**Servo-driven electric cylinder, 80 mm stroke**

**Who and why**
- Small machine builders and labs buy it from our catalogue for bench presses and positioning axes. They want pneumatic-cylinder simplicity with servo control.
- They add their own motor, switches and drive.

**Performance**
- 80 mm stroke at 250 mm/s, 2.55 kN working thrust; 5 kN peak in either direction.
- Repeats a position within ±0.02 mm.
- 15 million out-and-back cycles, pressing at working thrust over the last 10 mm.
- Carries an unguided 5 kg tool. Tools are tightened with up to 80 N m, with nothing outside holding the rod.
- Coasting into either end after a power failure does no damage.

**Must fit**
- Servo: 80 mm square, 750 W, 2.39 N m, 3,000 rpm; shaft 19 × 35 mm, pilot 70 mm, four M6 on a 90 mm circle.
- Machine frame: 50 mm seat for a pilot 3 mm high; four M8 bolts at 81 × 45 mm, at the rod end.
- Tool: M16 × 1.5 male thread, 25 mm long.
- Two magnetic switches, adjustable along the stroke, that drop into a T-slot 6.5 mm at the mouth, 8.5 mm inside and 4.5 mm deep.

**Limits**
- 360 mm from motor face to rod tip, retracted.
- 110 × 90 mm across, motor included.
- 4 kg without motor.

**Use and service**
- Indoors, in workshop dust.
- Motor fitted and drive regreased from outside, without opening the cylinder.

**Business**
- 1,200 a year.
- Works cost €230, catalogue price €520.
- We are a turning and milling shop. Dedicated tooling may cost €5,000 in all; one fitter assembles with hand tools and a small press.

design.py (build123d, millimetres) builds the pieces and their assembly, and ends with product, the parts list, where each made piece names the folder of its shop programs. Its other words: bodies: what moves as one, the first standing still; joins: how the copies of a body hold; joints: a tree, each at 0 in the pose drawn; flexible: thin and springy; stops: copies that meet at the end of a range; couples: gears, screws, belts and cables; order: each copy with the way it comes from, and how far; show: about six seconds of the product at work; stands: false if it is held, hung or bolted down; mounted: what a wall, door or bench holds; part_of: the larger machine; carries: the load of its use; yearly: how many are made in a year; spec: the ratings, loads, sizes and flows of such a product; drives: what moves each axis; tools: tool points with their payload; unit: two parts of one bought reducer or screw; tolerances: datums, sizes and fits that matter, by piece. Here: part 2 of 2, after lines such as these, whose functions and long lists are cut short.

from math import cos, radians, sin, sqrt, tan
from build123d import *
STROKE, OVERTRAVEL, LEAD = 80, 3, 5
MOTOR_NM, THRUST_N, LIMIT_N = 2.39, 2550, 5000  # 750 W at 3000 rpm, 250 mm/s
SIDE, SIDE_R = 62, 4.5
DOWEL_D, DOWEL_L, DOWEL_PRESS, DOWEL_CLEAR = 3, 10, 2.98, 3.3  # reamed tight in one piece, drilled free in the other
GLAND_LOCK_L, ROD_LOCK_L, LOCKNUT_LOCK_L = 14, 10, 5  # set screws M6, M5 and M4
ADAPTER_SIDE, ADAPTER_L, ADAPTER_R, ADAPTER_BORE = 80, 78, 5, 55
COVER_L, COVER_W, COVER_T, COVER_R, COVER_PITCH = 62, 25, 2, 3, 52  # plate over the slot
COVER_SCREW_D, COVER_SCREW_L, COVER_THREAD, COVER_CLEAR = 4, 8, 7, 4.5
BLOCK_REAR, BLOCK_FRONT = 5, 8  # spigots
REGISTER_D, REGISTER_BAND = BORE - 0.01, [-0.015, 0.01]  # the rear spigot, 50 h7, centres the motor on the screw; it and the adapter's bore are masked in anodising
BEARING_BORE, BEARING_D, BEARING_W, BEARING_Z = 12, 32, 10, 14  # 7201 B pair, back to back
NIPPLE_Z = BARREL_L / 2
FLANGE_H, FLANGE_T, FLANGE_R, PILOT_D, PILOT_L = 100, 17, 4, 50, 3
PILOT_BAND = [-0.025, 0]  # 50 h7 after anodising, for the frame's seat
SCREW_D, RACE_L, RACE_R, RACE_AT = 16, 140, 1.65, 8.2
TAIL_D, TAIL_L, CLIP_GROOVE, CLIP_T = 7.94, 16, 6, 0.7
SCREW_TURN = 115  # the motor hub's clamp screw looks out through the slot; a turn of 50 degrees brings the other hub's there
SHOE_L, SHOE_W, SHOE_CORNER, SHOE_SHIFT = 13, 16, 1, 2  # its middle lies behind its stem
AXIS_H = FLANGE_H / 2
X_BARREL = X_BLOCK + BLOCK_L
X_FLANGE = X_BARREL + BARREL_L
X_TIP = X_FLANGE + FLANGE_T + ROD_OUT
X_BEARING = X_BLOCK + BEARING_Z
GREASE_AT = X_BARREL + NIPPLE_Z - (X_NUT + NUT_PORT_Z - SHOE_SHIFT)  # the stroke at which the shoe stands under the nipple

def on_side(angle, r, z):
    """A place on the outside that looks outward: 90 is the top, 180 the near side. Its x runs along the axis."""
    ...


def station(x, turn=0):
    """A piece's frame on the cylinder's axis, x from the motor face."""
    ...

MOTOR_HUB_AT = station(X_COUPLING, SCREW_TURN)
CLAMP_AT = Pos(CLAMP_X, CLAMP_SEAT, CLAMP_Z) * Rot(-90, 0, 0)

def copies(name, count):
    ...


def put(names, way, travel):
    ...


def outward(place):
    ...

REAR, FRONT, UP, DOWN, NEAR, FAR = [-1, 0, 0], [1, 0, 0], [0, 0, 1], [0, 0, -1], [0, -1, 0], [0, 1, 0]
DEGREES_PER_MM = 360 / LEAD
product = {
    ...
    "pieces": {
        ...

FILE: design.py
        "Rod set screw": {"bought": f"ISO4026 M5x{ROD_LOCK_L}", "finish": "blackened steel"},
        "Locknut set screw": {"bought": f"ISO4026 M4x{LOCKNUT_LOCK_L}", "finish": "blackened steel"},
        "Dowel": {"bought": f"ISO2338 {DOWEL_D}x{DOWEL_L}"},
        "Clip": {"bought": f"DIN6799 {CLIP_GROOVE}"},
    },
    "bodies": {
        "frame": ["Barrel-1"],
        "screw": ["Ball screw-1", *copies("Bearing inner ring", 2), "Thrust collar-1", "Seal sleeve-1", "Locknut-1", "Locknut set screw-1", "Key-1",
                  "Screw hub-1", "Spider-1", "Motor hub-1", *copies("Clamp screw", 2), "Support ring-1", "Clip-1"],
        "rod": ["Ball nut-1", "Grease shoe-1", "Piston-1", *copies("Nut screw", 4), *copies("Wear ring", 2), *copies("Guide key", 2), "Magnet ring-1",
                "Rod-1", "Rod set screw-1", "Rod plug-1"],
    },
    # Nut screws, set screws, the rod's thread and the plug go in with thread lock, which is no join here
    "joins": [
        ["Dowel-1", "Bearing block-1", "press"], ["Dowel-2", "Bearing block-1", "press"], ["Dowel-3", "Front flange-1", "press"],
        ["Rod bush-1", "Front flange-1", "press"], ["Lip seal-1", "Gland-1", "press"],
        ["Rear bumper-1", "Bearing block-1", "press"], ["Front bumper-1", "Front flange-1", "press"],
        ["Guide key-1", "Piston-1", "press"], ["Guide key-2", "Piston-1", "press"],  # only for assembly: in use the keyways shut them in
        ["Grease shoe-1", "Ball nut-1", "press"], ["Magnet ring-1", "Piston-1", "glue"], ["Screw hub-1", "Ball screw-1", "clamp"],
    ],
    "joints": [
        {"name": "screw", "type": "hinge", "on": "frame", "moves": "screw", "at": [X_BEARING + BEARING_W, 0, AXIS_H], "axis": REAR,
         "range": [-OVERTRAVEL * DEGREES_PER_MM, (STROKE + OVERTRAVEL) * DEGREES_PER_MM]},
        {"name": "stroke", "type": "slide", "on": "frame", "moves": "rod", "at": [X_FLANGE, 0, AXIS_H], "axis": FRONT, "range": [-OVERTRAVEL, STROKE + OVERTRAVEL]},
    ],
    "couples": [{"follows": "stroke", "drive": "screw", "ratio": 1 / DEGREES_PER_MM, "between": ["Ball nut-1", "Ball screw-1"], "unit": True}],
    "stops": [
        {"joint": "stroke", "at": -OVERTRAVEL, "between": ["Ball nut-1", "Rear bumper-1"]},
        {"joint": "stroke", "at": STROKE + OVERTRAVEL, "between": ["Piston-1", "Front bumper-1"]},
    ],
    "drives": [],  # a bare axis
    "tools": [{"on": "Rod plug-1", "at": [X_TIP, 0, AXIS_H], "payload_kg": 5}],  # the side load of an unguided tool; the rated load is the thrust under carries
    "order": [
        {"put": ["Bearing block-1"]},
        put("Dowel-1", REAR, 15),
        put(["Dowel-2", "Rear bumper-1"], FRONT, 20),
        put(["Bearing outer ring-2", "Bearing inner ring-2"], REAR, 50),
        put(["Bearing outer ring-1", "Bearing inner ring-1"], REAR, 40),
        {"group": "gland", "steps": [{"put": ["Gland-1"]}, put("Lip seal-1", FRONT, 10)]},
        put("@gland", REAR, 30),
        put("Gland set screw-1", NEAR, 20),
        {"group": "drive", "steps": [
            {"put": ["Ball screw-1", "Ball nut-1"]},
            put("Piston-1", FRONT, 150),
            put(copies("Nut screw", 4), REAR, 30),
            put("Guide key-1", FAR, 10),
            put("Guide key-2", NEAR, 10),
            put("Wear ring-1", FRONT, 145),
            put("Wear ring-2", FRONT, 100),
            put("Magnet ring-1", FRONT, 90),
            put("Support ring-1", FRONT, 25),
            put("Clip-1", UP, 15),
            {"group": "rod", "steps": [{"put": ["Rod-1"]}, put("Rod plug-1", FRONT, 45)]},  # a soft collet holds the rod
            put("@rod", FRONT, 110),
            put("Rod set screw-1", DOWN, 20),
            put("Grease shoe-1", UP, 10),
            put("Thrust collar-1", REAR, 75),
        ]},
        put("@drive", FRONT, 85),
        put("Seal sleeve-1", REAR, 50),
        put("Locknut-1", REAR, 30),
        put("Locknut set screw-1", UP, 12),
        put("Key-1", outward(station(0, SCREW_TURN) * on_side(0, 0, 0)), 10),
        put(["Screw hub-1", "Spider-1", "Motor hub-1"], REAR, 25),
        put(copies("Clamp screw", 2), outward(MOTOR_HUB_AT * CLAMP_AT), 30),
        put("Barrel-1", FRONT, 230),
        put("Motor adapter-1", REAR, 70),
        put(copies("Rear screw", 4), REAR, 130),
        put("Slot cover-1", NEAR, 15),
        put(copies("Cover screw", 2), NEAR, 20),
        {"group": "flange", "steps": [
            {"put": ["Front flange-1"]},
            put("Rod bush-1", REAR, 30),
            put(["Front bumper-1", "Dowel-3"], REAR, 20),
            put("Wiper-1", FRONT, 12),
        ]},
        put("@flange", FRONT, 55),
        put(copies("Front screw", 4), FRONT, 40),
        put(["Breather-1", "Breather filter-1"], UP, 15),
        put("Grease nipple-1", UP, 15),
    ],
    "show": [
        {"move": {"screw": (STROKE - 10) * DEGREES_PER_MM}, "seconds": 2},
        {"move": {"screw": STROKE * DEGREES_PER_MM}, "seconds": 1.5, "steady": True},
        {"move": {"screw": STROKE * DEGREES_PER_MM}, "seconds": 0.5},
        {"move": {"screw": 0}, "seconds": 2},
    ],
    "carries": [{"on": ["Rod plug-1"], "newtons": THRUST_N, "way": REAR}],
    "stands": False,
    "mounted": ["Front flange-1"],
    "tolerances": {"Bearing block": {"features": [{"at": [REGISTER_D / 2, 0, -BLOCK_REAR / 2], "size": REGISTER_BAND}]},
                   "Front flange": {"features": [{"at": [PILOT_D / 2, 0, FLANGE_T + PILOT_L / 2], "size": PILOT_BAND}]}},
    "spec": {
        "size": [X_TIP, ADAPTER_SIDE + COVER_T + COVER_SCREW_D, FLANGE_H],  # a cap screw's head is as high as its thread is wide
        "grams": 3400,
        "mates": [["Rod plug-1", "M16x1.5"], ["Motor adapter-1", "PCD 90"]],
        "work": [{"drive": "screw", "by": "motor", "out": "stroke", "travel": STROKE, "newtons": THRUST_N, "rated": MOTOR_NM * 1000}],
        "loads": [{"on": "Rod plug-1", "newtons": LIMIT_N, "way": REAR, "at": [X_TIP, 0, AXIS_H]},
                  {"on": "Rod plug-1", "newtons": LIMIT_N, "way": FRONT, "at": [X_TIP, 0, AXIS_H]}],
        "flows": [{"of": "grease", "in": [X_BARREL + NIPPLE_Z, 0, AXIS_H + SIDE / 2 - 1], "out": [X_BARREL + NIPPLE_Z + SHOE_SHIFT, 0, AXIS_H + SCREW_D / 2 + 2],
                   "open": {"screw": GREASE_AT * DEGREES_PER_MM}}],
    },
}
